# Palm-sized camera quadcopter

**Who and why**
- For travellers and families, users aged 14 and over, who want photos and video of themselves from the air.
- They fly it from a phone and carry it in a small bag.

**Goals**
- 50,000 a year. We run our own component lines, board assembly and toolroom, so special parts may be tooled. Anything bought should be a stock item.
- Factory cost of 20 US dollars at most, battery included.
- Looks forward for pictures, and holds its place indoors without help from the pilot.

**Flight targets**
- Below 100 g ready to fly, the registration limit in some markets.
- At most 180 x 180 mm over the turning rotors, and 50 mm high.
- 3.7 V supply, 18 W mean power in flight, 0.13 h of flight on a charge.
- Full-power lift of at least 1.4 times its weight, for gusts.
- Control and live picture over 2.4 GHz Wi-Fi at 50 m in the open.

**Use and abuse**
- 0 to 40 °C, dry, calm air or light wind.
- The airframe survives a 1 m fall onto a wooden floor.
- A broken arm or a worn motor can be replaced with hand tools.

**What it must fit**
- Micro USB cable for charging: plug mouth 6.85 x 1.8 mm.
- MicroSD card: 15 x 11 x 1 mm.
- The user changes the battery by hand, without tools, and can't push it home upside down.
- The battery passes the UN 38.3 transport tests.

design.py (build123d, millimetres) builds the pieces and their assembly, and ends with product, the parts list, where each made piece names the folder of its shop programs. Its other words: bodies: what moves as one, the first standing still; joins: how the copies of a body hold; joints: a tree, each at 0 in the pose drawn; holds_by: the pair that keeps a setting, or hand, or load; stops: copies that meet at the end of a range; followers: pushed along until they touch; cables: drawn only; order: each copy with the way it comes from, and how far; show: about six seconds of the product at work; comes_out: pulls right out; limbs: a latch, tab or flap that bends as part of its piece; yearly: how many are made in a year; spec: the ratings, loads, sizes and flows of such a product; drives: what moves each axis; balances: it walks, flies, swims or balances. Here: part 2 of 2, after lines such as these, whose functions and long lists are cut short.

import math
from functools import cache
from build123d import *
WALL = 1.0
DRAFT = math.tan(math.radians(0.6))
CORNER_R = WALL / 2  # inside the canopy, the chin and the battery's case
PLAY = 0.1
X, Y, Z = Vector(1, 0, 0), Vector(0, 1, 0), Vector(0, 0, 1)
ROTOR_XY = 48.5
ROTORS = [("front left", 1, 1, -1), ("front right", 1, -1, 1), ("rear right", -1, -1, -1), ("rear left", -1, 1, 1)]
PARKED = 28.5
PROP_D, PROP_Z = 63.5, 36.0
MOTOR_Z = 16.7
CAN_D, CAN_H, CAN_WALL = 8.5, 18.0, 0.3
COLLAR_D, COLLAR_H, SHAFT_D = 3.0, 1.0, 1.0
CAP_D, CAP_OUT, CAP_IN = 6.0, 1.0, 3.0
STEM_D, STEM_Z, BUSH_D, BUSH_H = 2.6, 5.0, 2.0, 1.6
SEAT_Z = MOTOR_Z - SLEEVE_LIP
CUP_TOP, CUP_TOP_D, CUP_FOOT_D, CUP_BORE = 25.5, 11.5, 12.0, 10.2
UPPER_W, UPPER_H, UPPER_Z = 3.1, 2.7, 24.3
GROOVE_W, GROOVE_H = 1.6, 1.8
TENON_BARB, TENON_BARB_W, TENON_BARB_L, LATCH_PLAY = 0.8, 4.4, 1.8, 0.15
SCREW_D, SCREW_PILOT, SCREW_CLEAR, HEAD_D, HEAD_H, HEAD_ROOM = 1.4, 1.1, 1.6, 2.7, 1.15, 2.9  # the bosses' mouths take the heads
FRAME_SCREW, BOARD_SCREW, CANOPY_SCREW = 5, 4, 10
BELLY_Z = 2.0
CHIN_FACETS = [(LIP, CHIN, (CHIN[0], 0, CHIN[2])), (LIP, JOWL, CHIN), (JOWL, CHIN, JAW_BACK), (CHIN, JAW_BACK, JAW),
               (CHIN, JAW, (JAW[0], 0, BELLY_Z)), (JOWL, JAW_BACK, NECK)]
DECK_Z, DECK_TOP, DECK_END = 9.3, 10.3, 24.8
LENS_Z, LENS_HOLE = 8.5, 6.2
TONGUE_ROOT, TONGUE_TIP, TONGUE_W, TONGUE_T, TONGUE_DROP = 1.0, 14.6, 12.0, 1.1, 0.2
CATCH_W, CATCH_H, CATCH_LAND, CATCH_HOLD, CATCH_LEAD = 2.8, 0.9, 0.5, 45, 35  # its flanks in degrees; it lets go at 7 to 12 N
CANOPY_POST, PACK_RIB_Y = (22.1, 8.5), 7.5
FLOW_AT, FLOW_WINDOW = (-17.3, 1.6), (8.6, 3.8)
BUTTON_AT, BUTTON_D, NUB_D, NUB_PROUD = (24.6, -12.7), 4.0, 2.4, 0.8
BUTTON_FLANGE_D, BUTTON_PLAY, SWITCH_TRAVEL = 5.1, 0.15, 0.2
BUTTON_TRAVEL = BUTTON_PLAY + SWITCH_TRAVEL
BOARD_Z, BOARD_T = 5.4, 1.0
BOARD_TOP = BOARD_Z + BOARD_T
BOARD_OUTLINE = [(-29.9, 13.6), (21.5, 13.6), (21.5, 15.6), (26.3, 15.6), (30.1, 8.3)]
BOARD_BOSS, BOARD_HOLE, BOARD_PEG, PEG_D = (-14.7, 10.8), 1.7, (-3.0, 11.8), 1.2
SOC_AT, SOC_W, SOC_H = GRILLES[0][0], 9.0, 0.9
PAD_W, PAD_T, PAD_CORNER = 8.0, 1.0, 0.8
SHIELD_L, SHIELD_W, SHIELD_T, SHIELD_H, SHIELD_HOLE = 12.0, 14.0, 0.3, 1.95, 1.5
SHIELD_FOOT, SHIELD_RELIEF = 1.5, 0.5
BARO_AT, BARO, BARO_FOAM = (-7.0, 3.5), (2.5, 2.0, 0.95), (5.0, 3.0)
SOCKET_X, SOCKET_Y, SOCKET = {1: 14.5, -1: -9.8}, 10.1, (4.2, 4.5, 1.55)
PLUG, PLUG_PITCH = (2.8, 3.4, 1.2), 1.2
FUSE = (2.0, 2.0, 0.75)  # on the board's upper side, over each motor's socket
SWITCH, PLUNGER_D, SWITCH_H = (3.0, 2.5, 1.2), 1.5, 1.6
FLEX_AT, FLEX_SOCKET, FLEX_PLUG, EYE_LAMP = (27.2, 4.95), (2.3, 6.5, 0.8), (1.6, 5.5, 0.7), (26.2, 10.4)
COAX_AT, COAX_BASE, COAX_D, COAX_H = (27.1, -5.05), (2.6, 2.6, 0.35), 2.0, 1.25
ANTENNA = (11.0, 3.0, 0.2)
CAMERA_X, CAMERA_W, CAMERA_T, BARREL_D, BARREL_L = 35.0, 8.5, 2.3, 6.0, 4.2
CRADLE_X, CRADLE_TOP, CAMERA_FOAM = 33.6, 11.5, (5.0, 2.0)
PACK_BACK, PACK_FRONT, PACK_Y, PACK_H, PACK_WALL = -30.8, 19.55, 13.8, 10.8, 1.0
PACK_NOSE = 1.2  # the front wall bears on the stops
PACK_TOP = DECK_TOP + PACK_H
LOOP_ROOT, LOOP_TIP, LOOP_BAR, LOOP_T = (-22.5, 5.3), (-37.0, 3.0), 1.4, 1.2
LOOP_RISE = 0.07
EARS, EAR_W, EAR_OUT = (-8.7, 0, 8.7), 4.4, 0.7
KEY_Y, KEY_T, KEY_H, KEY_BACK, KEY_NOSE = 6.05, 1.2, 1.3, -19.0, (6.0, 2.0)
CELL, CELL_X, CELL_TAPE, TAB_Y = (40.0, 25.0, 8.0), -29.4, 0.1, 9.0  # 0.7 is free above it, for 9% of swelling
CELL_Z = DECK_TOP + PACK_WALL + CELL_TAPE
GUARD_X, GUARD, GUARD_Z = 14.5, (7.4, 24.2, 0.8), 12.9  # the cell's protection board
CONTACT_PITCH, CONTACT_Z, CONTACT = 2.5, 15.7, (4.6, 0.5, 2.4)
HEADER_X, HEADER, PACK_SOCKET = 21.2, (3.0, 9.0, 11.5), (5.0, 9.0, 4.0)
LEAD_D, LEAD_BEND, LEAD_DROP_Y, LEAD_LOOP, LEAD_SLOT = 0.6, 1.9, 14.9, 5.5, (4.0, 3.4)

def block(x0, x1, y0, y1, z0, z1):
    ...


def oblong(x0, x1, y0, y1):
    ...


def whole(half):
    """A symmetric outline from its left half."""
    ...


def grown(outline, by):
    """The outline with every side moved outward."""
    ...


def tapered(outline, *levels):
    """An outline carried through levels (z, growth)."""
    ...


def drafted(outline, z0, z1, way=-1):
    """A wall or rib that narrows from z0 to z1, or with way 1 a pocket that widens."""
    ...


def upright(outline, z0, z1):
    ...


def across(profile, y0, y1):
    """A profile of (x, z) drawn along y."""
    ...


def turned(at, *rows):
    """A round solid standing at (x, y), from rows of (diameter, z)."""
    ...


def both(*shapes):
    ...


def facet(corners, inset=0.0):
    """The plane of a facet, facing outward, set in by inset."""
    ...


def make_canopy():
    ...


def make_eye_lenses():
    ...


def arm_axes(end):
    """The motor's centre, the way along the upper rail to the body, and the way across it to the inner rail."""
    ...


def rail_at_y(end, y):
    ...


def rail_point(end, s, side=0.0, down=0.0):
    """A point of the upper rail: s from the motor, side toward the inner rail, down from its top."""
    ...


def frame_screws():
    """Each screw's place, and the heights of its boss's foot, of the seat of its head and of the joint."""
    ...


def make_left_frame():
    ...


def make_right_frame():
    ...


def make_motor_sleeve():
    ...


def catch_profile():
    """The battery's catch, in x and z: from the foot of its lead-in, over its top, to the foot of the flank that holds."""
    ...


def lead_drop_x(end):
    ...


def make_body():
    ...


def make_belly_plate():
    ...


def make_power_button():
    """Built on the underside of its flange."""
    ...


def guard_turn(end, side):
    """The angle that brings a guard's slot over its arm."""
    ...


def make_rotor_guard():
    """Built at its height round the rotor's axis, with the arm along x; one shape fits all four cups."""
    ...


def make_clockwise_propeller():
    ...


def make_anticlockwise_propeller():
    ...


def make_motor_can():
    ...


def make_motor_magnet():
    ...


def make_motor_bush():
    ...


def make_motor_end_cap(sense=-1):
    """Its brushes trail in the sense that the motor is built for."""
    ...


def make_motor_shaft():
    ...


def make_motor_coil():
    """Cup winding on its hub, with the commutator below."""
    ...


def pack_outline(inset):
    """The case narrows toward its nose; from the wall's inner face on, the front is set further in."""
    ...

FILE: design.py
def pack_plan(z, inset):
    """The case's outline at height z, with its four corners rounded."""
    with BuildSketch(Plane.XY.offset(z)) as plan:
        Polygon(*pack_outline(inset), align=None)
        rows = plan.vertices().group_by(Axis.X)
        fillet(rows[0] + rows[-1], max(1.3 - inset, CORNER_R + PLAY))
    return plan.sketch.face()


def tray_room():
    lean = DRAFT * (PACK_H - PACK_WALL)
    with BuildPart(mode=Mode.PRIVATE) as room:
        loft([pack_plan(DECK_TOP + PACK_WALL, PACK_WALL + lean), pack_plan(PACK_TOP - PACK_WALL, PACK_WALL)], ruled=True)
        fillet(room.faces().sort_by(Axis.Z)[0].edges(), CORNER_R)
    return room.part


def contact_window(reach=22):
    return block(PACK_FRONT - PACK_NOSE - 0.1, reach, -CONTACT_PITCH - 1, CONTACT_PITCH + 1, CONTACT_Z - 1.45, CONTACT_Z + 1.45)


def catch_recess(margin=0.0):
    """A blind recess in the floor, ahead of the cell; its front wall lies on the catch's flank."""
    (back, foot), _, (_, top), (front, _) = catch_profile()
    run = (top + PLAY - foot) / math.tan(math.radians(CATCH_HOLD))
    profile = [(back + PLAY, foot), (back + 0.5, top + PLAY), (front - run, top + PLAY), (front, foot)]
    return across(grown(profile, margin), -CATCH_W / 2 - 0.3 - margin, CATCH_W / 2 + 0.3 + margin)


def make_battery_tray():
    with BuildPart() as tray:
        loft([pack_plan(DECK_TOP, DRAFT * (PACK_H - PACK_WALL)), pack_plan(PACK_TOP - PACK_WALL, 0)], ruled=True)
        add(tray_room(), mode=Mode.SUBTRACT)
        # Ledges for the protection board, a window for the contacts, and a closed recess for the catch
        add(both(block(GUARD_X - 3, GUARD_X + 3, GUARD[1] / 2 - 0.6, PACK_Y - 0.8, DECK_TOP + 0.5, GUARD_Z)))
        add(catch_recess(PACK_WALL) & tray_room())
        add([contact_window(), catch_recess()], mode=Mode.SUBTRACT)
    return tray.part


def loop_slab(low, high):
    """The pull loop rises from the lid toward the tail."""
    z = lambda x, lift: PACK_TOP + LOOP_RISE * (LOOP_ROOT[0] - x) + lift
    return across([(x, z(x, lift)) for x, lift in ((-60, low), (0, low), (0, high), (-60, high))], -30, 30)


def under_loop(lift=0.0):
    """The loop is as deep as the lid allows at its root, and thins toward its tip."""
    root = PACK_TOP - PACK_WALL
    tip = PACK_TOP + LOOP_RISE * (LOOP_ROOT[0] - LOOP_TIP[0]) + 0.3 - LOOP_T
    return across([(PACK_BACK, root + lift), (2 * LOOP_TIP[0] - PACK_BACK, 2 * tip - root + lift), (-60, 0), (PACK_BACK, 0)], -LOOP_ROOT[1] - 1, LOOP_ROOT[1] + 1)


def make_battery_lid():
    underside = PACK_TOP - PACK_WALL
    with BuildPart() as lid:
        with BuildSketch(Plane.XY.offset(underside)) as loop:
            outline = whole([LOOP_TIP, LOOP_ROOT])
            Polygon(*outline[::-1], align=None)
            fillet(loop.vertices().group_by(Axis.X)[0], 2)
            with BuildSketch(mode=Mode.SUBTRACT) as eye:
                Polygon(*grown(outline, -LOOP_BAR)[::-1], align=None)
                fillet(eye.vertices().group_by(Axis.X)[0], 0.8)
            with Locations((LOOP_ROOT[0], 0)):
                Rectangle(2 * LOOP_BAR + 1, 2 * (LOOP_ROOT[1] - LOOP_BAR) - 0.6, mode=Mode.SUBTRACT)
            with Locations((-28, 0)):
                Rectangle(2, 2 * LOOP_TIP[1] + 1)
        extrude(amount=5)
        add(loop_slab(0.3, 10), mode=Mode.SUBTRACT)
        add(under_loop(), mode=Mode.SUBTRACT)
        add(tapered(pack_outline(0), (underside, 0), (PACK_TOP - 0.4, 0), (PACK_TOP, -0.4))
            & Solid.extrude(pack_plan(underside, 0), Z * PACK_WALL))
        for y in EARS:
            ear = [(PACK_BACK + 0.5, y - EAR_W / 2 - 0.5), (PACK_BACK + 0.5, y + EAR_W / 2 + 0.5), (PACK_BACK - EAR_OUT, y + EAR_W / 2 - EAR_OUT), (PACK_BACK - EAR_OUT, y - EAR_W / 2 + EAR_OUT)]
            add(upright(ear, underside, PACK_TOP))
        # A spigot locates it in the tray for welding; it is open at the rear, and passes the cell over its round edges
        inside = [(x if x > 0 else PACK_BACK, y) for x, y in pack_outline(2 * PACK_WALL + PLAY)]
        add(Solid.extrude(pack_plan(underside, PACK_WALL + PLAY), Z * -0.3) - upright(inside, 0, 30))
        # Two keys run between the canopy's ribs; upside down, they make the pack too high for the bay's mouth
        nose, (long, inward) = PACK_FRONT - 0.8, KEY_NOSE
        flank = [(KEY_BACK, KEY_Y), (nose - long, KEY_Y), (nose, KEY_Y - inward)]
        add(both(upright([*((x, y + KEY_T / 2) for x, y in flank), *((x, y - KEY_T / 2) for x, y in flank[::-1])], PACK_TOP - 0.1, PACK_TOP + KEY_H)))
        # Two stepped ribs keep the socket down and take the push of the blades
        back, top = GUARD_X + GUARD[0] / 2 - PACK_SOCKET[0] - LATCH_PLAY, GUARD_Z + GUARD[2] + PACK_SOCKET[2] + LATCH_PLAY
        rib = drafted(oblong(back - 1.5, back + 3.5, 2.4, 3.6), underside, top - 1.8)
        add(both(rib - block(back, back + 5, 0, 5, 0, top)))
    return lid.part


def make_cell():
    """Pouch cell 802540 with its two tabs, from its rear lower edge."""
    tab_z = GUARD_Z + GUARD[2] - CELL_Z
    with BuildPart() as cell:
        Box(*CELL, align=(Align.MIN, Align.CENTER, Align.MIN))
        fillet(cell.edges().filter_by(Axis.X), 1.5)
        with Locations((CELL[0], TAB_Y, tab_z), (CELL[0], -TAB_Y, tab_z)):
            Box(4.5, 3, 0.2, align=(Align.MIN, Align.CENTER, Align.MIN))
    return cell.part


def make_protection_board():
    with BuildPart() as board:
        with BuildSketch():
            RectangleRounded(GUARD[0], GUARD[1], 0.5)
        extrude(amount=GUARD[2])
    return board.part


def make_battery_socket():
    with BuildPart() as socket:
        Box(*PACK_SOCKET, align=(Align.MAX, Align.CENTER, Align.MIN))
        with Locations((0, 0, CONTACT_Z - GUARD_Z - GUARD[2])), GridLocations(0, CONTACT_PITCH, 1, 3):
            Box(4, CONTACT[1] + 0.04, CONTACT[2] + 0.3, align=(Align.MAX, Align.CENTER, Align.CENTER), mode=Mode.SUBTRACT)
        chamfer([edge for mouth in socket.faces().sort_by(Axis.X)[-1].inner_wires() for edge in mouth.edges()], 0.35)
    return socket.part


def make_battery_header():
    with BuildPart() as header:
        Box(*HEADER, align=(Align.CENTER, Align.CENTER, Align.MIN))
        with Locations((-HEADER[0] / 2, 0, CONTACT_Z - BOARD_TOP)), GridLocations(0, CONTACT_PITCH, 1, 3):
            Box(*CONTACT, align=(Align.MAX, Align.CENTER, Align.CENTER))
        chamfer(header.edges().group_by(Axis.X)[0], 0.15)
    return header.part


# ---------------------------------------------------------------- electronics

def board_holes():
    return [((x, side * y), d) for (x, y), d in ((BOARD_BOSS, BOARD_HOLE), (CANOPY_POST, BOARD_HOLE), (BOARD_PEG, PEG_D + 2 * PLAY)) for side in (1, -1)]


def make_main_board():
    with BuildPart() as board:
        with BuildSketch() as plan:
            Polygon(*whole(BOARD_OUTLINE)[::-1], align=None)
            fillet(plan.vertices(), 0.8)
            for at, d in board_holes():
                with Locations(at):
                    Circle(d / 2, mode=Mode.SUBTRACT)
        extrude(amount=BOARD_T)
    return board.part


def slab(length, width, height):
    with BuildPart() as part:
        Box(length, width, height, align=(Align.CENTER, Align.CENTER, Align.MIN))
    return part.part


def pad(width, thickness):
    with BuildPart() as part:
        with BuildSketch():
            RectangleRounded(width, width, PAD_CORNER)
        extrude(amount=thickness)
    return part.part


def make_processor():
    return slab(SOC_W, SOC_W, SOC_H)


def make_thermal_pad():
    return pad(PAD_W, PAD_T)


def make_heat_spreader():
    """A channel on four soldered feet, clear of the tracks between them; built on the face that looks at the belly."""
    with BuildPart() as spreader:
        with BuildSketch(Plane.YZ) as section:
            Rectangle(SHIELD_W, SHIELD_H, align=(Align.CENTER, Align.MIN))
            fillet(section.vertices().group_by(Axis.Y)[0], 2 * SHIELD_T)
            with BuildSketch(mode=Mode.SUBTRACT) as inside:
                with Locations((0, SHIELD_T)):
                    Rectangle(SHIELD_W - 2 * SHIELD_T, SHIELD_H, align=(Align.CENTER, Align.MIN))
                fillet(inside.vertices().group_by(Axis.Y)[0], SHIELD_T)
        extrude(amount=SHIELD_L / 2, both=True)
        with GridLocations(0, SOC_W + 1, 1, 2):
            Hole(SHIELD_HOLE / 2)
        with Locations((0, 0, SHIELD_H)):
            Box(SHIELD_L - 2 * SHIELD_FOOT, SHIELD_W + 1, 2 * SHIELD_RELIEF, mode=Mode.SUBTRACT)
    return spreader.part


def make_barometer():
    return slab(*BARO)


def make_barometer_foam():
    return pad(*BARO_FOAM)


def make_camera_foam():
    return pad(*CAMERA_FOAM)


def make_nose_camera():
    """It looks along z."""
    with BuildPart() as camera:
        Box(CAMERA_W, CAMERA_W, CAMERA_T, align=(Align.CENTER, Align.CENTER, Align.MIN))
        front = CAMERA_T + BARREL_L
        add(turned((0, 0), (BARREL_D, CAMERA_T), (BARREL_D, front - 0.3), (BARREL_D - 0.6, front)))
        add(turned((0, 0), (3.2, front - 0.6), (4.2, front)), mode=Mode.SUBTRACT)
        with Locations((0, 0, front - 1.7)):
            Sphere(1.6)
    return camera.part


def make_flow_camera():
    """It looks along z."""
    with BuildPart() as camera:
        Box(FLOW_WINDOW[0] + 0.4, FLOW_WINDOW[1] + 1.2, 1.5, align=(Align.CENTER, Align.CENTER, Align.MIN))
        with BuildSketch(Plane.XY.offset(1.5)):
            SlotOverall(FLOW_WINDOW[0] - 0.4, FLOW_WINDOW[1] - 0.4)
        extrude(amount=1.3)
        add(turned((0, 0), (2.6, 2.8), (2.4, 3.2)))
        add(turned((0, 0), (1.2, 2.9), (1.6, 3.2)), mode=Mode.SUBTRACT)
    return camera.part


def plug_shape(play):
    """The keyed body of a Pico-EZmate plug; its leads leave along +y."""
    width, length, height = PLUG
    back = SOCKET[1] / 2 - 0.4
    outline = [(-width / 2, back), (-width / 2, back - length + 0.7), (-width / 2 + 0.7, back - length), (width / 2, back - length), (width / 2, back)]
    return upright(grown(outline, play), SOCKET[2] - height, SOCKET[2])


def make_motor_socket():
    with BuildPart() as socket:
        Box(*SOCKET, align=(Align.CENTER, Align.CENTER, Align.MIN))
        add(plug_shape(0), mode=Mode.SUBTRACT)
        with Locations((0, SOCKET[1] / 2, SOCKET[2])), GridLocations(PLUG_PITCH, 0, 2, 1):
            Box(LEAD_D + 0.1, 1, 1.8, mode=Mode.SUBTRACT)
    return socket.part


def make_motor_plug():
    with BuildPart() as plug:
        add(plug_shape(0.01))
    return plug.part


def make_motor_fuse():
    return slab(*FUSE)


def make_switch_base():
    with BuildPart() as base:
        Box(*SWITCH, align=(Align.CENTER, Align.CENTER, Align.MIN))
        add(turned((0, 0), (PLUNGER_D + 0.1, 0.5), (PLUNGER_D + 0.1, SWITCH[2])), mode=Mode.SUBTRACT)
    return base.part


def make_switch_plunger():
    with BuildPart() as plunger:
        add(turned((0, 0), (PLUNGER_D, 0.5 + SWITCH_TRAVEL), (PLUNGER_D, SWITCH_H)))
    return plunger.part


def make_camera_socket():
    with BuildPart() as socket:
        Box(*FLEX_SOCKET, align=(Align.CENTER, Align.CENTER, Align.MIN))
        with Locations((0, 0, FLEX_SOCKET[2])):
            Box(*FLEX_PLUG, align=(Align.CENTER, Align.CENTER, Align.MAX), mode=Mode.SUBTRACT)
        chamfer(socket.faces().sort_by(Axis.Z)[-1].inner_wires()[0].edges(), 0.2)
    return socket.part


def make_camera_plug():
    """On the stiffened end of the camera's flex; built where it sits in its socket."""
    with BuildPart() as plug:
        with Locations((0, 0, FLEX_SOCKET[2])):
            Box(FLEX_PLUG[0] + 0.02, FLEX_PLUG[1] + 0.02, FLEX_PLUG[2], align=(Align.CENTER, Align.CENTER, Align.MAX))
            Box(FLEX_SOCKET[0] + 0.4, FLEX_SOCKET[1], 0.4, align=(Align.CENTER, Align.CENTER, Align.MIN))
    return plug.part


def make_antenna_socket():
    with BuildPart() as socket:
        Box(*COAX_BASE, align=(Align.CENTER, Align.CENTER, Align.MIN))
        add(turned((0, 0), (COAX_D, COAX_BASE[2]), (COAX_D, COAX_H - 0.15), (COAX_D - 0.3, COAX_H)))
    return socket.part


def make_antenna_plug():
    """Built where it sits on its socket; its lead leaves along x."""
    with BuildPart() as plug:
        add(turned((0, 0), (COAX_D + 0.5, COAX_BASE[2]), (COAX_D + 0.5, 2.0)))
        add(block(0, 2.2, -0.6, 0.6, 0.8, 2.0))
        add(turned((0, 0), (COAX_D - 0.02, 0), (COAX_D - 0.02, COAX_H + 0.1)), mode=Mode.SUBTRACT)
    return plug.part


def make_antenna():
    return slab(*ANTENNA)


def antenna_plane():
    """On the inside of the chin's right cheek, facing inward, with x toward the lens."""
    jowl, chin, jaw = corners = [Vector(x, -y, z) for x, y, z in CHIN_FACETS[2]]
    cheek, start = facet(corners, WALL), 0.57 * jowl + 0.43 * jaw
    along = (chin - start).normalized()
    return Plane(start + along * (ANTENNA[0] / 2 + 1) - cheek.z_dir * WALL, x_dir=along, z_dir=-cheek.z_dir)


def make_screw(length):
    with BuildPart() as screw:
        add(turned((0, 0), (0.3, -length), (SCREW_D, 0.8 * SCREW_D - length), (SCREW_D, 0), (HEAD_D, 0), (HEAD_D, 0.65), (1.9, HEAD_H)))
        with Locations((0, 0, HEAD_H)), PolarLocations(0, 2, angular_range=180):
            Box(1.5, 0.35, 1.2, mode=Mode.SUBTRACT)
    return screw.part


# ---------------------------------------------------------------- cables

def laid(corners, radius):
    """A cable's points and directions along straight runs, with a bend at each corner."""
    corners = [Vector(p) for p in corners]
    ways = [(b - a).normalized() for a, b in zip(corners, corners[1:])]
    points = [(corners[0], ways[0])]
    for corner, a, b in zip(corners[1:], ways, ways[1:]):
        half = math.radians(a.get_angle(b)) / 2
        reach, bulge = radius * math.tan(half), radius / math.cos(half) - radius
        points += [(corner - a * reach, a), (corner + (b - a).normalized() * bulge, (a + b).normalized()), (corner + b * reach, b)]
    points.append((corners[-1], ways[-1]))
    kept = [point for point, before in zip(points, [None, *points]) if not before or (point[0] - before[0]).length > 0.25]
    return [["airframe", [round(v, 2) for v in p], [round(v, 3) for v in way]] for p, way in kept]


def plug_pin_x(end, side, pole):
    """Pin 1, the plus (pole 1), lies aft in the left sockets and forward in the right ones, which are turned half round."""
    return SOCKET_X[end] - side * pole * PLUG_PITCH / 2


def motor_lead(end, side, pole):
    """From the end cap up the cup's slot, along the upper rail's groove, through the deck, and in a spare loop round the board's edge to its plug."""
    centre, along, inward = arm_axes(end)
    apart, down = -side * pole * LEAD_D / 2, UPPER_H - GROOVE_H + 0.75
    in_cup = lambda s, z: centre + along * s + inward * apart + Z * z
    riser, cap_z, plug_z = CUP_TOP_D / 2 + 0.05, MOTOR_Z - CAP_OUT, BOARD_Z - SOCKET[2] + PLUG[2] / 2
    y, plug_x = LEAD_DROP_Y + apart, plug_pin_x(end, side, pole)
    drop = rail_point(end, rail_at_y(end, y - inward.Y * apart), apart, down)
    turn_x, loop_z = lead_drop_x(end) - LEAD_LOOP, plug_z + 2 * LEAD_BEND
    corners = [in_cup(riser - 2 * LEAD_BEND, cap_z), in_cup(riser - 2 * LEAD_BEND, cap_z - LEAD_BEND), in_cup(riser, cap_z - LEAD_BEND),
               rail_point(end, riser, apart, down), drop, (drop.X, y, loop_z), (turn_x, y, loop_z), (turn_x, y, plug_z), (plug_x, y, plug_z),
               (plug_x, SOCKET_Y + SOCKET[1] / 2 - 0.4, plug_z)]
    return laid([(x, side * y, z) for x, y, z in map(tuple, corners)], LEAD_BEND)


def camera_flex():
    """Over the cradle, down before the board's edge, and back to its plug; it is cut with a step to the left."""
    top, down_x, plug_z = LENS_Z + CAMERA_W / 2, CRADLE_X - 1.7, BOARD_Z - FLEX_SOCKET[2] - 0.1
    return laid([(CAMERA_X + 0.3, 0, top), (CAMERA_X + 0.3, 0, top + 1.2), (down_x, 0, top + 1.2), (down_x, 0, top - 0.6), (down_x, FLEX_AT[1], plug_z + 1.8),
                 (down_x, FLEX_AT[1], plug_z), (FLEX_AT[0] + FLEX_SOCKET[0] / 2 + 0.2, FLEX_AT[1], plug_z)], 0.9)


def antenna_lead():
    """From its plug up past the board's edge, and in a spare arch to the film's outer end."""
    (x, y), z, up_x = COAX_AT, BOARD_Z - 1.4, CRADLE_X - 1.7
    feed = antenna_plane().from_local_coords((1.5 - ANTENNA[0] / 2, 0, ANTENNA[2] + 0.4))
    return laid([(x + 2.2, y, z), (up_x, y, z), (up_x, y - 1.5, 12.5), (feed.X - 0.8, feed.Y + 2, 12.5), feed], 2.4)


if __name__ == "__main__":
    body, canopy, lenses, belly = make_body(), make_canopy(), make_eye_lenses(), make_belly_plate()
    left_frame, right_frame, sleeve = make_left_frame(), make_right_frame(), make_motor_sleeve()
    can, magnet, bush, shaft, coil = make_motor_can(), make_motor_magnet(), make_motor_bush(), make_motor_shaft(), make_motor_coil()
    end_caps, bush_z = {sense: make_motor_end_cap(sense) for sense in (1, -1)}, (STEM_Z, CAN_H + COLLAR_H - BUSH_H)
    clockwise, anticlockwise, guard = make_clockwise_propeller(), make_anticlockwise_propeller(), make_rotor_guard()
    socket, plug, fuse = make_motor_socket(), make_motor_plug(), make_motor_fuse()
    frame_screw, board_screw, canopy_screw = make_screw(FRAME_SCREW), make_screw(BOARD_SCREW), make_screw(CANOPY_SCREW)
    rotors = [Pos(end * ROTOR_XY, side * ROTOR_XY) for _, end, side, _ in ROTORS]
    motors = {sense: [place * Pos(0, 0, MOTOR_Z) for place, rotor in zip(rotors, ROTORS) if rotor[3] == sense] for sense in (1, -1)}
    props = {sense: [place * Pos(0, 0, PROP_Z) * Rot(0, 0, sense * PARKED) for place, rotor in zip(rotors, ROTORS) if rotor[3] == sense] for sense in (1, -1)}
    head_down = Rot(180, 0, 0)
    below_board = lambda x, y: Pos(x, y, BOARD_Z) * head_down
    sockets = [below_board(SOCKET_X[end], side * SOCKET_Y) * Rot(0, 0, 90 + side * 90) for _, end, side, _ in ROTORS]
    forward = Rot(0, 90, 0)
    assembly = Compound(children=[
        Location() * body,  # Body-1
        Location() * canopy,  # Canopy-1
        Location() * lenses,  # Eye lenses-1
        Location() * belly,  # Belly plate-1
        Location() * left_frame,  # Left frame-1
        Location() * right_frame,  # Right frame-1
        *[Pos(x, side * y, seat) * head_down * frame_screw for side in (1, -1) for (x, y), _, seat, _ in frame_screws()],  # Frame screw
        *[place * Pos(0, 0, SEAT_Z) * sleeve for place in rotors],  # Motor sleeve
        *[place * can for place in motors[-1]],  # Motor can
        *[place * magnet for place in motors[-1]],  # Motor magnet
        *[place * Pos(0, 0, z) * bush for place in motors[-1] for z in bush_z],  # Motor bush
        *[place * end_caps[-1] for place in motors[-1]],  # Motor end cap
        *[place * shaft for place in motors[-1]],  # Motor shaft
        *[place * coil for place in motors[-1]],  # Motor coil
        *[place * can for place in motors[1]],  # Anticlockwise motor can
        *[place * magnet for place in motors[1]],  # Anticlockwise motor magnet
        *[place * Pos(0, 0, z) * bush for place in motors[1] for z in bush_z],  # Anticlockwise motor bush
        *[place * end_caps[1] for place in motors[1]],  # Anticlockwise motor end cap
        *[place * shaft for place in motors[1]],  # Anticlockwise motor shaft
        *[place * coil for place in motors[1]],  # Anticlockwise motor coil
        *[place * clockwise for place in props[-1]],  # Clockwise propeller
        *[place * anticlockwise for place in props[1]],  # Anticlockwise propeller
        *[place * Rot(0, 0, guard_turn(end, side)) * guard for place, (_, end, side, _) in zip(rotors, ROTORS)],  # Rotor guard
        Pos(0, 0, BOARD_Z) * make_main_board(),  # Main board-1
        *[below_board(BOARD_BOSS[0], side * BOARD_BOSS[1]) * board_screw for side in (1, -1)],  # Board screw
        *[below_board(CANOPY_POST[0], side * CANOPY_POST[1]) * canopy_screw for side in (1, -1)],  # Canopy screw
        below_board(*SOC_AT) * make_processor(),  # Processor-1
        below_board(*SOC_AT) * Pos(0, 0, SOC_H) * make_thermal_pad(),  # Thermal pad-1
        Pos(*SOC_AT, BOARD_Z - SHIELD_H) * make_heat_spreader(),  # Heat spreader-1
        below_board(*FLOW_AT) * make_flow_camera(),  # Flow camera-1
        Pos(*BARO_AT, BOARD_TOP) * make_barometer(),  # Barometer-1
        Pos(*BARO_AT, BOARD_TOP) * make_barometer_foam(),  # Barometer foam-1
        Pos(HEADER_X, 0, BOARD_TOP) * make_battery_header(),  # Battery header-1
        *[place * socket for place in sockets],  # Motor socket
        *[place * plug for place in sockets],  # Motor plug
        *[Pos(SOCKET_X[end], side * SOCKET_Y, BOARD_TOP) * fuse for _, end, side, _ in ROTORS],  # Motor fuse
        below_board(*BUTTON_AT) * make_switch_base(),  # Switch base-1
        below_board(*BUTTON_AT) * make_switch_plunger(),  # Switch plunger-1
        Pos(*BUTTON_AT, BELLY_Z + WALL) * make_power_button(),  # Power button-1
        Pos(CAMERA_X, 0, LENS_Z) * forward * make_nose_camera(),  # Nose camera-1
        Pos((CRADLE_X + CAMERA_X - CAMERA_FOAM[1]) / 2, 0, LENS_Z) * forward * make_camera_foam(),  # Camera foam-1
        below_board(*FLEX_AT) * make_camera_socket(),  # Camera socket-1
        below_board(*FLEX_AT) * make_camera_plug(),  # Camera plug-1
        antenna_plane().location * make_antenna(),  # Antenna-1
        below_board(*COAX_AT) * make_antenna_socket(),  # Antenna socket-1
        below_board(*COAX_AT) * make_antenna_plug(),  # Antenna plug-1
        Location() * make_battery_tray(),  # Battery tray-1
        Location() * make_battery_lid(),  # Battery lid-1
        Pos(CELL_X, 0, CELL_Z) * make_cell(),  # Cell-1
        Pos(GUARD_X, 0, GUARD_Z) * make_protection_board(),  # Protection board-1
        Pos(GUARD_X + GUARD[0] / 2, 0, GUARD_Z + GUARD[2]) * make_battery_socket(),  # Battery socket-1
    ])

# The motor is bought in two hands; each turns its own way with its red or white lead on pin 1 of the plug
MOTOR = "coreless DC motor 8520 {}, 3.7 V 2 A, 35,000 rpm unloaded, 1 mm shaft, {} lead on pin 1 (plus), {} on pin 2"
LEAD_COLOURS = {-1: ("red", "blue"), 1: ("white", "black")}
MOTORS = {-1: ("Motor", MOTOR.format("clockwise", *LEAD_COLOURS[-1])), 1: ("Anticlockwise motor", MOTOR.format("anticlockwise", *LEAD_COLOURS[1]))}
MOTOR_PARTS = {"can": ("steel", "chrome", 1.5), "magnet": ("neodymium", "steel", 2.3), "bush": ("sintered bronze", "bronze", 0.03),
               "end cap": ("PA6", "white plastic", 0.2), "shaft": ("steel", "steel", 0.15), "coil": ("copper", "copper", 0.8)}
MOTOR_LIMIT = 2.2  # the amperes to which the controller holds a motor, whose winding has 0.69 ohm
SWITCH_NAME = "tactile switch B3U-1000P 12 V 50 mA"
BLACK = "#161616 plastic"
UP, DOWN = [0, 0, 1], [0, 0, -1]
FOUR = range(1, 5)
PROPELLERS = ["Clockwise propeller-1", "Anticlockwise propeller-1", "Clockwise propeller-2", "Anticlockwise propeller-2"]
PACK = ["Battery tray-1", "Battery lid-1", "Cell-1", "Protection board-1", "Battery socket-1"]
frame_of = lambda n: "Left frame-1" if ROTORS[n - 1][2] > 0 else "Right frame-1"
spin = lambda *turns: {name: sense * 360 * count for (name, _, _, sense), count in zip(ROTORS, turns)}


def of_motor(n, part, copy=None):
    """A part of rotor n's motor; the hands take turns."""
    return f"{MOTORS[ROTORS[n - 1][3]][0]} {part}-{copy or (n + 1) // 2}"


def frame_steps(name, numbers):
    """The sleeve goes on the motor first. The plug is passed through the empty cup's slot, and the can then draws the sleeve in by its lip."""
    steps = [{"put": [f"{name}-1"]}]
    for n in numbers:
        last_bush = 2 * ((n + 1) // 2)
        parts = [*(of_motor(n, part) for part in MOTOR_PARTS if part != "bush"), of_motor(n, "bush", last_bush - 1), of_motor(n, "bush", last_bush)]
        steps += [{"group": f"motor {n}", "steps": [{"put": parts}, {"put": [f"Motor sleeve-{n}"], "from": DOWN, "travel": 12}]},
                  {"put": [f"@motor {n}"], "from": UP, "travel": 12}]
    return {"group": name, "steps": steps}


product = {
    "name": "Mini camera quadcopter",
    "yearly": 50000,
    "balances": True,
    "pieces": {
        "Body": {"folder": "body", "material": "PC-ABS", "finish": BLACK},
        "Canopy": {"folder": "canopy", "material": "ABS", "finish": "#d02c2c plastic"},
        "Eye lenses": {"folder": "eye_lenses", "material": "PC", "finish": "#202024 plastic"},
        "Belly plate": {"folder": "belly_plate", "material": "PC-ABS", "finish": BLACK},
        "Power button": {"folder": "power_button", "material": "PA6", "finish": BLACK},
        "Left frame": {"folder": "left_frame", "material": "PA6", "finish": BLACK},
        "Right frame": {"folder": "right_frame", "material": "PA6", "finish": BLACK},
        "Motor sleeve": {"folder": "motor_sleeve", "material": "silicone", "finish": "black rubber"},
        "Clockwise propeller": {"folder": "clockwise_propeller", "material": "PA6", "finish": BLACK},
        "Anticlockwise propeller": {"folder": "anticlockwise_propeller", "material": "PA6", "finish": BLACK},
        "Rotor guard": {"folder": "rotor_guard", "material": "PA6", "finish": BLACK},
        "Battery tray": {"folder": "battery_tray", "material": "PC-ABS V0", "finish": BLACK},
        "Battery lid": {"folder": "battery_lid", "material": "PC-ABS V0", "finish": BLACK},
        "Main board": {"folder": "main_board", "material": "FR4", "finish": "green plastic"},
        "Protection board": {"folder": "protection_board", "material": "FR4", "finish": "green plastic"},
        "Heat spreader": {"folder": "heat_spreader", "material": "nickel silver", "finish": "nickel silver"},
        "Thermal pad": {"folder": "thermal_pad", "material": "rubber", "finish": "grey rubber"},
        "Barometer foam": {"folder": "barometer_foam", "material": "foam", "finish": "dark grey foam"},
        "Camera foam": {"folder": "camera_foam", "material": "foam", "finish": "dark grey foam"},
        **{f"{name} {part}": {"bought": bought, "material": material, "finish": finish, "grams": grams}
           for name, bought in MOTORS.values() for part, (material, finish, grams) in MOTOR_PARTS.items()},
        "Cell": {"bought": "lithium polymer pouch cell 802540, 3.7 V 650 mAh 25C", "finish": "aluminium", "grams": 16},
        "Battery socket": {"bought": "battery blade socket, 3-way, 2.5 mm pitch, 10 A", "finish": "black plastic", "grams": 0.4},
        "Battery header": {"bought": "battery blade header, 3-way, 2.5 mm pitch, 10 A", "finish": "black plastic", "grams": 0.8},
        "Processor": {"bought": "flight and video processor chip, QFN-64, 0.7 W", "finish": "black plastic", "grams": 0.2},
        "Barometer": {"bought": "barometer chip BMP280", "finish": "steel", "grams": 0.02},
        "Flow camera": {"bought": "optical flow camera module, 3 V 20 mA", "finish": "black plastic", "grams": 0.3},
        "Nose camera": {"bought": "camera module 8 MP 1/3.2 inch, 120 degree lens, 2.8 V, 1.8 V and 1.2 V, with flex tail", "finish": "black plastic", "grams": 0.9},
        "Camera socket": {"bought": "Hirose BM20B(0.8)-20DS-0.4V board-to-board socket, 20-way", "finish": "black plastic", "grams": 0.02},
        "Camera plug": {"bought": "Hirose BM20B(0.8)-20DP-0.4V plug, 20-way, on the camera's flex", "finish": "black plastic", "grams": 0.02},
        "Antenna socket": {"bought": "U.FL socket U.FL-R-SMT-1, 50 ohm", "finish": "brass", "grams": 0.02},
        "Antenna plug": {"bought": "U.FL plug U.FL-LP(V)-040, on the antenna's lead", "finish": "brass", "grams": 0.03},
        "Antenna": {"bought": "self-adhesive flex antenna 2.4 GHz with U.FL lead", "finish": "black plastic", "grams": 0.03},  # the film alone; its lead is among the cables
        "Motor socket": {"bought": "Molex Pico-EZmate socket 78171-0002, 2-way, 2.5 A", "finish": "white plastic", "grams": 0.04},
        "Motor plug": {"bought": "Molex Pico-EZmate plug 78172-0002, 2-way, 2.5 A", "finish": "white plastic", "grams": 0.02},
        "Motor fuse": {"bought": "electronic fuse chip, 2.7 to 5.5 V, set to 2.5 A, latching, DFN 2 x 2 mm", "finish": "black plastic", "grams": 0.01},
        "Switch base": {"bought": SWITCH_NAME, "finish": "steel", "grams": 0.02},
        "Switch plunger": {"bought": SWITCH_NAME, "finish": "black plastic", "grams": 0.005},
        "Frame screw": {"bought": f"TAPPING {SCREW_D}x{FRAME_SCREW}", "finish": "blackened steel"},
        "Board screw": {"bought": f"TAPPING {SCREW_D}x{BOARD_SCREW}", "finish": "blackened steel"},
        "Canopy screw": {"bought": f"TAPPING {SCREW_D}x{CANOPY_SCREW}", "finish": "blackened steel"},
    },
    "bodies": {
        "airframe": ["Body-1"],
        **{f"{name} rotor": [of_motor(n, "shaft"), of_motor(n, "coil"), PROPELLERS[n - 1]] for n, (name, *_) in zip(FOUR, ROTORS)},
        "pack": PACK,
        "key": ["Power button-1"],
        "plunger": ["Switch plunger-1"],
    },
    "joins": [
        ["Canopy-1", "Body-1", "snap"], ["Belly plate-1", "Body-1", "snap"], ["Left frame-1", "Body-1", "snap"], ["Right frame-1", "Body-1", "snap"],
        ["Eye lenses-1", "Canopy-1", "glue"], ["Antenna-1", "Body-1", "glue"],
        *([f"Motor sleeve-{n}", frame_of(n), "press"] for n in FOUR),
        *([of_motor(n, "can"), f"Motor sleeve-{n}", "press"] for n in FOUR),
        *([PROPELLERS[n - 1], of_motor(n, "shaft"), "press"] for n in FOUR),
        *([f"Rotor guard-{n}", frame_of(n), "snap"] for n in FOUR),
        *([f"{part}-1", "Main board-1", "solder"] for part in ("Processor", "Heat spreader", "Flow camera", "Barometer", "Battery header", "Switch base", "Camera socket", "Antenna socket")),
        *([f"Motor socket-{n}", "Main board-1", "solder"] for n in FOUR),
        *([f"Motor fuse-{n}", "Main board-1", "solder"] for n in FOUR),
        *([f"Motor plug-{n}", f"Motor socket-{n}", "press"] for n in FOUR),  # the plugs' friction locks
        ["Camera plug-1", "Camera socket-1", "press"], ["Antenna plug-1", "Antenna socket-1", "press"],
        ["Thermal pad-1", "Processor-1", "glue"], ["Cell-1", "Battery tray-1", "glue"],  # an adhesive face, and double-sided tape
        ["Barometer foam-1", "Body-1", "glue"],  # its adhesive back is on the deck; the bare, open-cell face lies on the sensor's port
        ["Camera foam-1", "Nose camera-1", "glue"],  # wedged in behind the camera, then secured by a drop of glue
        ["Battery lid-1", "Battery tray-1", "weld"],  # ultrasonic; the ridge that melts away isn't drawn
        ["Cell-1", "Protection board-1", "solder"],  # the tabs are spot welded to nickel lands that are soldered on
        ["Battery socket-1", "Protection board-1", "solder"],
    ],
    "joints": [
        *({"name": name, "type": "hinge", "on": "airframe", "moves": f"{name} rotor", "at": [end * ROTOR_XY, side * ROTOR_XY, PROP_Z], "axis": UP} for name, end, side, _ in ROTORS),
        {"name": "battery", "type": "slide", "on": "airframe", "moves": "pack", "at": [0, 0, CONTACT_Z], "axis": [-1, 0, 0], "range": [0, 52],
         "comes_out": True, "holds_by": ["Body-1", "Battery tray-1"]},
        {"name": "power", "type": "slide", "on": "airframe", "moves": "key", "at": [*BUTTON_AT, BELLY_Z + WALL], "axis": UP, "range": [0, BUTTON_TRAVEL]},
        {"name": "switch", "type": "slide", "on": "airframe", "moves": "plunger", "at": [*BUTTON_AT, BOARD_Z - SWITCH_H], "axis": UP, "range": [0, SWITCH_TRAVEL]},
    ],
    "stops": [
        {"joint": "battery", "at": 0, "between": ["Battery tray-1", "Body-1"]},
        {"joint": "power", "at": 0, "between": ["Power button-1", "Belly plate-1"]},
        {"joint": "switch", "at": SWITCH_TRAVEL, "between": ["Switch plunger-1", "Switch base-1"]},
    ],
    "limbs": [{"name": "battery catch", "of": "Body-1", "box": [[TONGUE_ROOT + 0.1, -TONGUE_W / 2 - 0.5, DECK_Z - 0.7], [TONGUE_TIP + 0.5, TONGUE_W / 2 + 0.5, DECK_TOP + CATCH_H + 0.2]],
               "at": [TONGUE_ROOT + 0.1, 0, DECK_TOP - TONGUE_DROP - TONGUE_T / 2], "axis": [0, 1, 0], "range": [0, 5]}],

    "followers": [{"joint": "battery catch", "between": ["battery catch", "Battery tray-1"], "toward": -1},
                  {"joint": "switch", "between": ["Switch plunger-1", "Power button-1"], "toward": -1}],
    "drives": [{"joint": name, "by": [of_motor(n, "can"), of_motor(n, "shaft")], "rated": 0.0014, "peak": 0.0019, "speed": 132000, "brake": False} for n, (name, *_) in zip(FOUR, ROTORS)],
    # Supply: VBAT, 3.7 V and 10 A at most, from the cell through its protection board and the blade contacts (10 A);
    #   +3V0, 0.5 A, and +1V2, 0.5 A, from two step-down converters; +2V8 and +1V8, 0.15 A each, from two linear regulators on +3V0;
    #   VBUS, 5 V and 0.5 A, from the Micro USB socket, past its TVS array, to the charger, which reads the pack's thermistor and switches its own two lamps.
    # Motors: each on VBAT through an electronic fuse (2.5 A), and a low-side MOSFET (5 A) with a flyback diode and a shunt, by its pair of 28 AWG leads and a keyed plug (2.5 A).
    #   A blocked winding would draw 5.4 A: the processor reads each shunt by an amplifier, holds the current to MOTOR_LIMIT, at the start too,
    #   and stops all four motors when one stays at the limit for 0.2 s. Should it fail, the fuse cuts the blocked motor off. The pack's protection trips at about 14 A.
    # Sensors: the nose camera by its flex, on +2V8, +1V8 and +1V2; flow camera, inertial sensor and barometer are soldered to the board, on +3V0.
    # All six plugs go in from below, toward the board's bosses. The camera's flex is flat, and is listed by its thickness
    # Stop: the power button carries only a signal. It starts the converters, and a long press has the processor drop them; the gates' pull-downs
    #   then hold all motors off. Pulling the pack is the hard disconnect. No brakes, no encoders.
    "cables": [
        *({"d": LEAD_D, "finish": f"{colour} plastic", "through": motor_lead(end, side, pole)}
          for _, end, side, sense in ROTORS for pole, colour in zip((1, -1), LEAD_COLOURS[sense])),
        {"d": 0.15, "finish": "#b8741a plastic", "through": camera_flex()},
        {"d": 0.8, "finish": "grey plastic", "through": antenna_lead()},
    ],
    "order": [
        {"put": ["Body-1"]},
        {"put": ["Barometer foam-1"], "from": DOWN, "travel": 12},
        {"put": ["Antenna-1"], "path": [[round(v, 2) for v in antenna_plane().z_dir * 2], [0, 0, 15]]},
        {"put": ["Nose camera-1"], "path": [[-1.2, 0, 0], [0, 0, 18]]},
        {"put": ["Camera foam-1"], "from": UP, "travel": 18},
        frame_steps("Left frame", (1, 4)), {"put": ["@Left frame"], "from": [0, 1, 0], "travel": 15},
        frame_steps("Right frame", (2, 3)), {"put": ["@Right frame"], "from": [0, -1, 0], "travel": 15},
        {"put": [f"Frame screw-{n}" for n in range(1, 9)], "from": DOWN, "travel": 12},
        {"group": "board", "steps": [
            {"put": ["Main board-1"]},
            {"put": ["Barometer-1", "Battery header-1", *(f"Motor fuse-{n}" for n in FOUR)], "from": UP, "travel": 5},
            {"put": ["Processor-1", "Flow camera-1", "Camera socket-1", "Antenna socket-1", *(f"Motor socket-{n}" for n in FOUR)], "from": DOWN, "travel": 5},
            {"put": ["Switch base-1", "Switch plunger-1"], "from": DOWN, "travel": 5},
            {"put": ["Thermal pad-1"], "from": DOWN, "travel": 5},
            {"put": ["Heat spreader-1"], "from": DOWN, "travel": 5}]},  # soldered with an iron after the reflow, which the pad wouldn't bear
        {"put": ["@board"], "from": DOWN, "travel": 22},
        {"put": ["Board screw-1", "Board screw-2"], "from": DOWN, "travel": 12},
        {"group": "top", "steps": [{"put": ["Canopy-1"]}, {"put": ["Eye lenses-1"], "from": DOWN, "travel": 18}]},
        {"put": ["@top"], "from": UP, "travel": 20},
        {"put": ["Canopy screw-1", "Canopy screw-2"], "from": DOWN, "travel": 15},
        # The plugs come on their leads, which hang beside the board's edge by now
        {"put": [*(f"Motor plug-{n}" for n in FOUR), "Camera plug-1", "Antenna plug-1"], "from": DOWN, "travel": 8},
        {"group": "belly", "steps": [{"put": ["Belly plate-1"]}, {"put": ["Power button-1"], "from": UP, "travel": 12}]},
        {"put": ["@belly"], "from": DOWN, "travel": 15},
        {"group": "pack", "steps": [
            {"put": ["Battery tray-1"]},
            {"group": "cell", "steps": [{"put": ["Protection board-1"]}, {"put": ["Battery socket-1", "Cell-1"], "from": UP, "travel": 10}]},
            {"put": ["@cell"], "from": UP, "travel": 12},
            {"put": ["Battery lid-1"], "from": UP, "travel": 5}]},
        {"put": ["@pack"], "from": [-1, 0, 0], "travel": 55},
        {"put": [f"Rotor guard-{n}" for n in FOUR], "from": UP, "travel": 30},
        {"put": PROPELLERS, "from": UP, "travel": 8},
    ],
    "show": [
        {"move": {"battery": 30}, "seconds": 0.7}, {"move": {"battery": 0}, "seconds": 0.7},
        {"move": {"power": BUTTON_TRAVEL}, "seconds": 0.2}, {"move": {"power": 0}, "light": True, "seconds": 0.3},
        {"move": spin(2, 2, 2, 2), "seconds": 1.2},
        {"move": spin(7, 7, 7, 7), "seconds": 1.3, "steady": True},
        {"move": spin(10, 10, 12, 12), "seconds": 1, "steady": True},
        {"move": spin(15, 13, 17, 15), "seconds": 1, "steady": True},
    ],
    "spec": {"size": [None, None, 41], "grams": 84.5, "volts": 3.7, "watts": 19.8, "run_hours": 0.12},
}
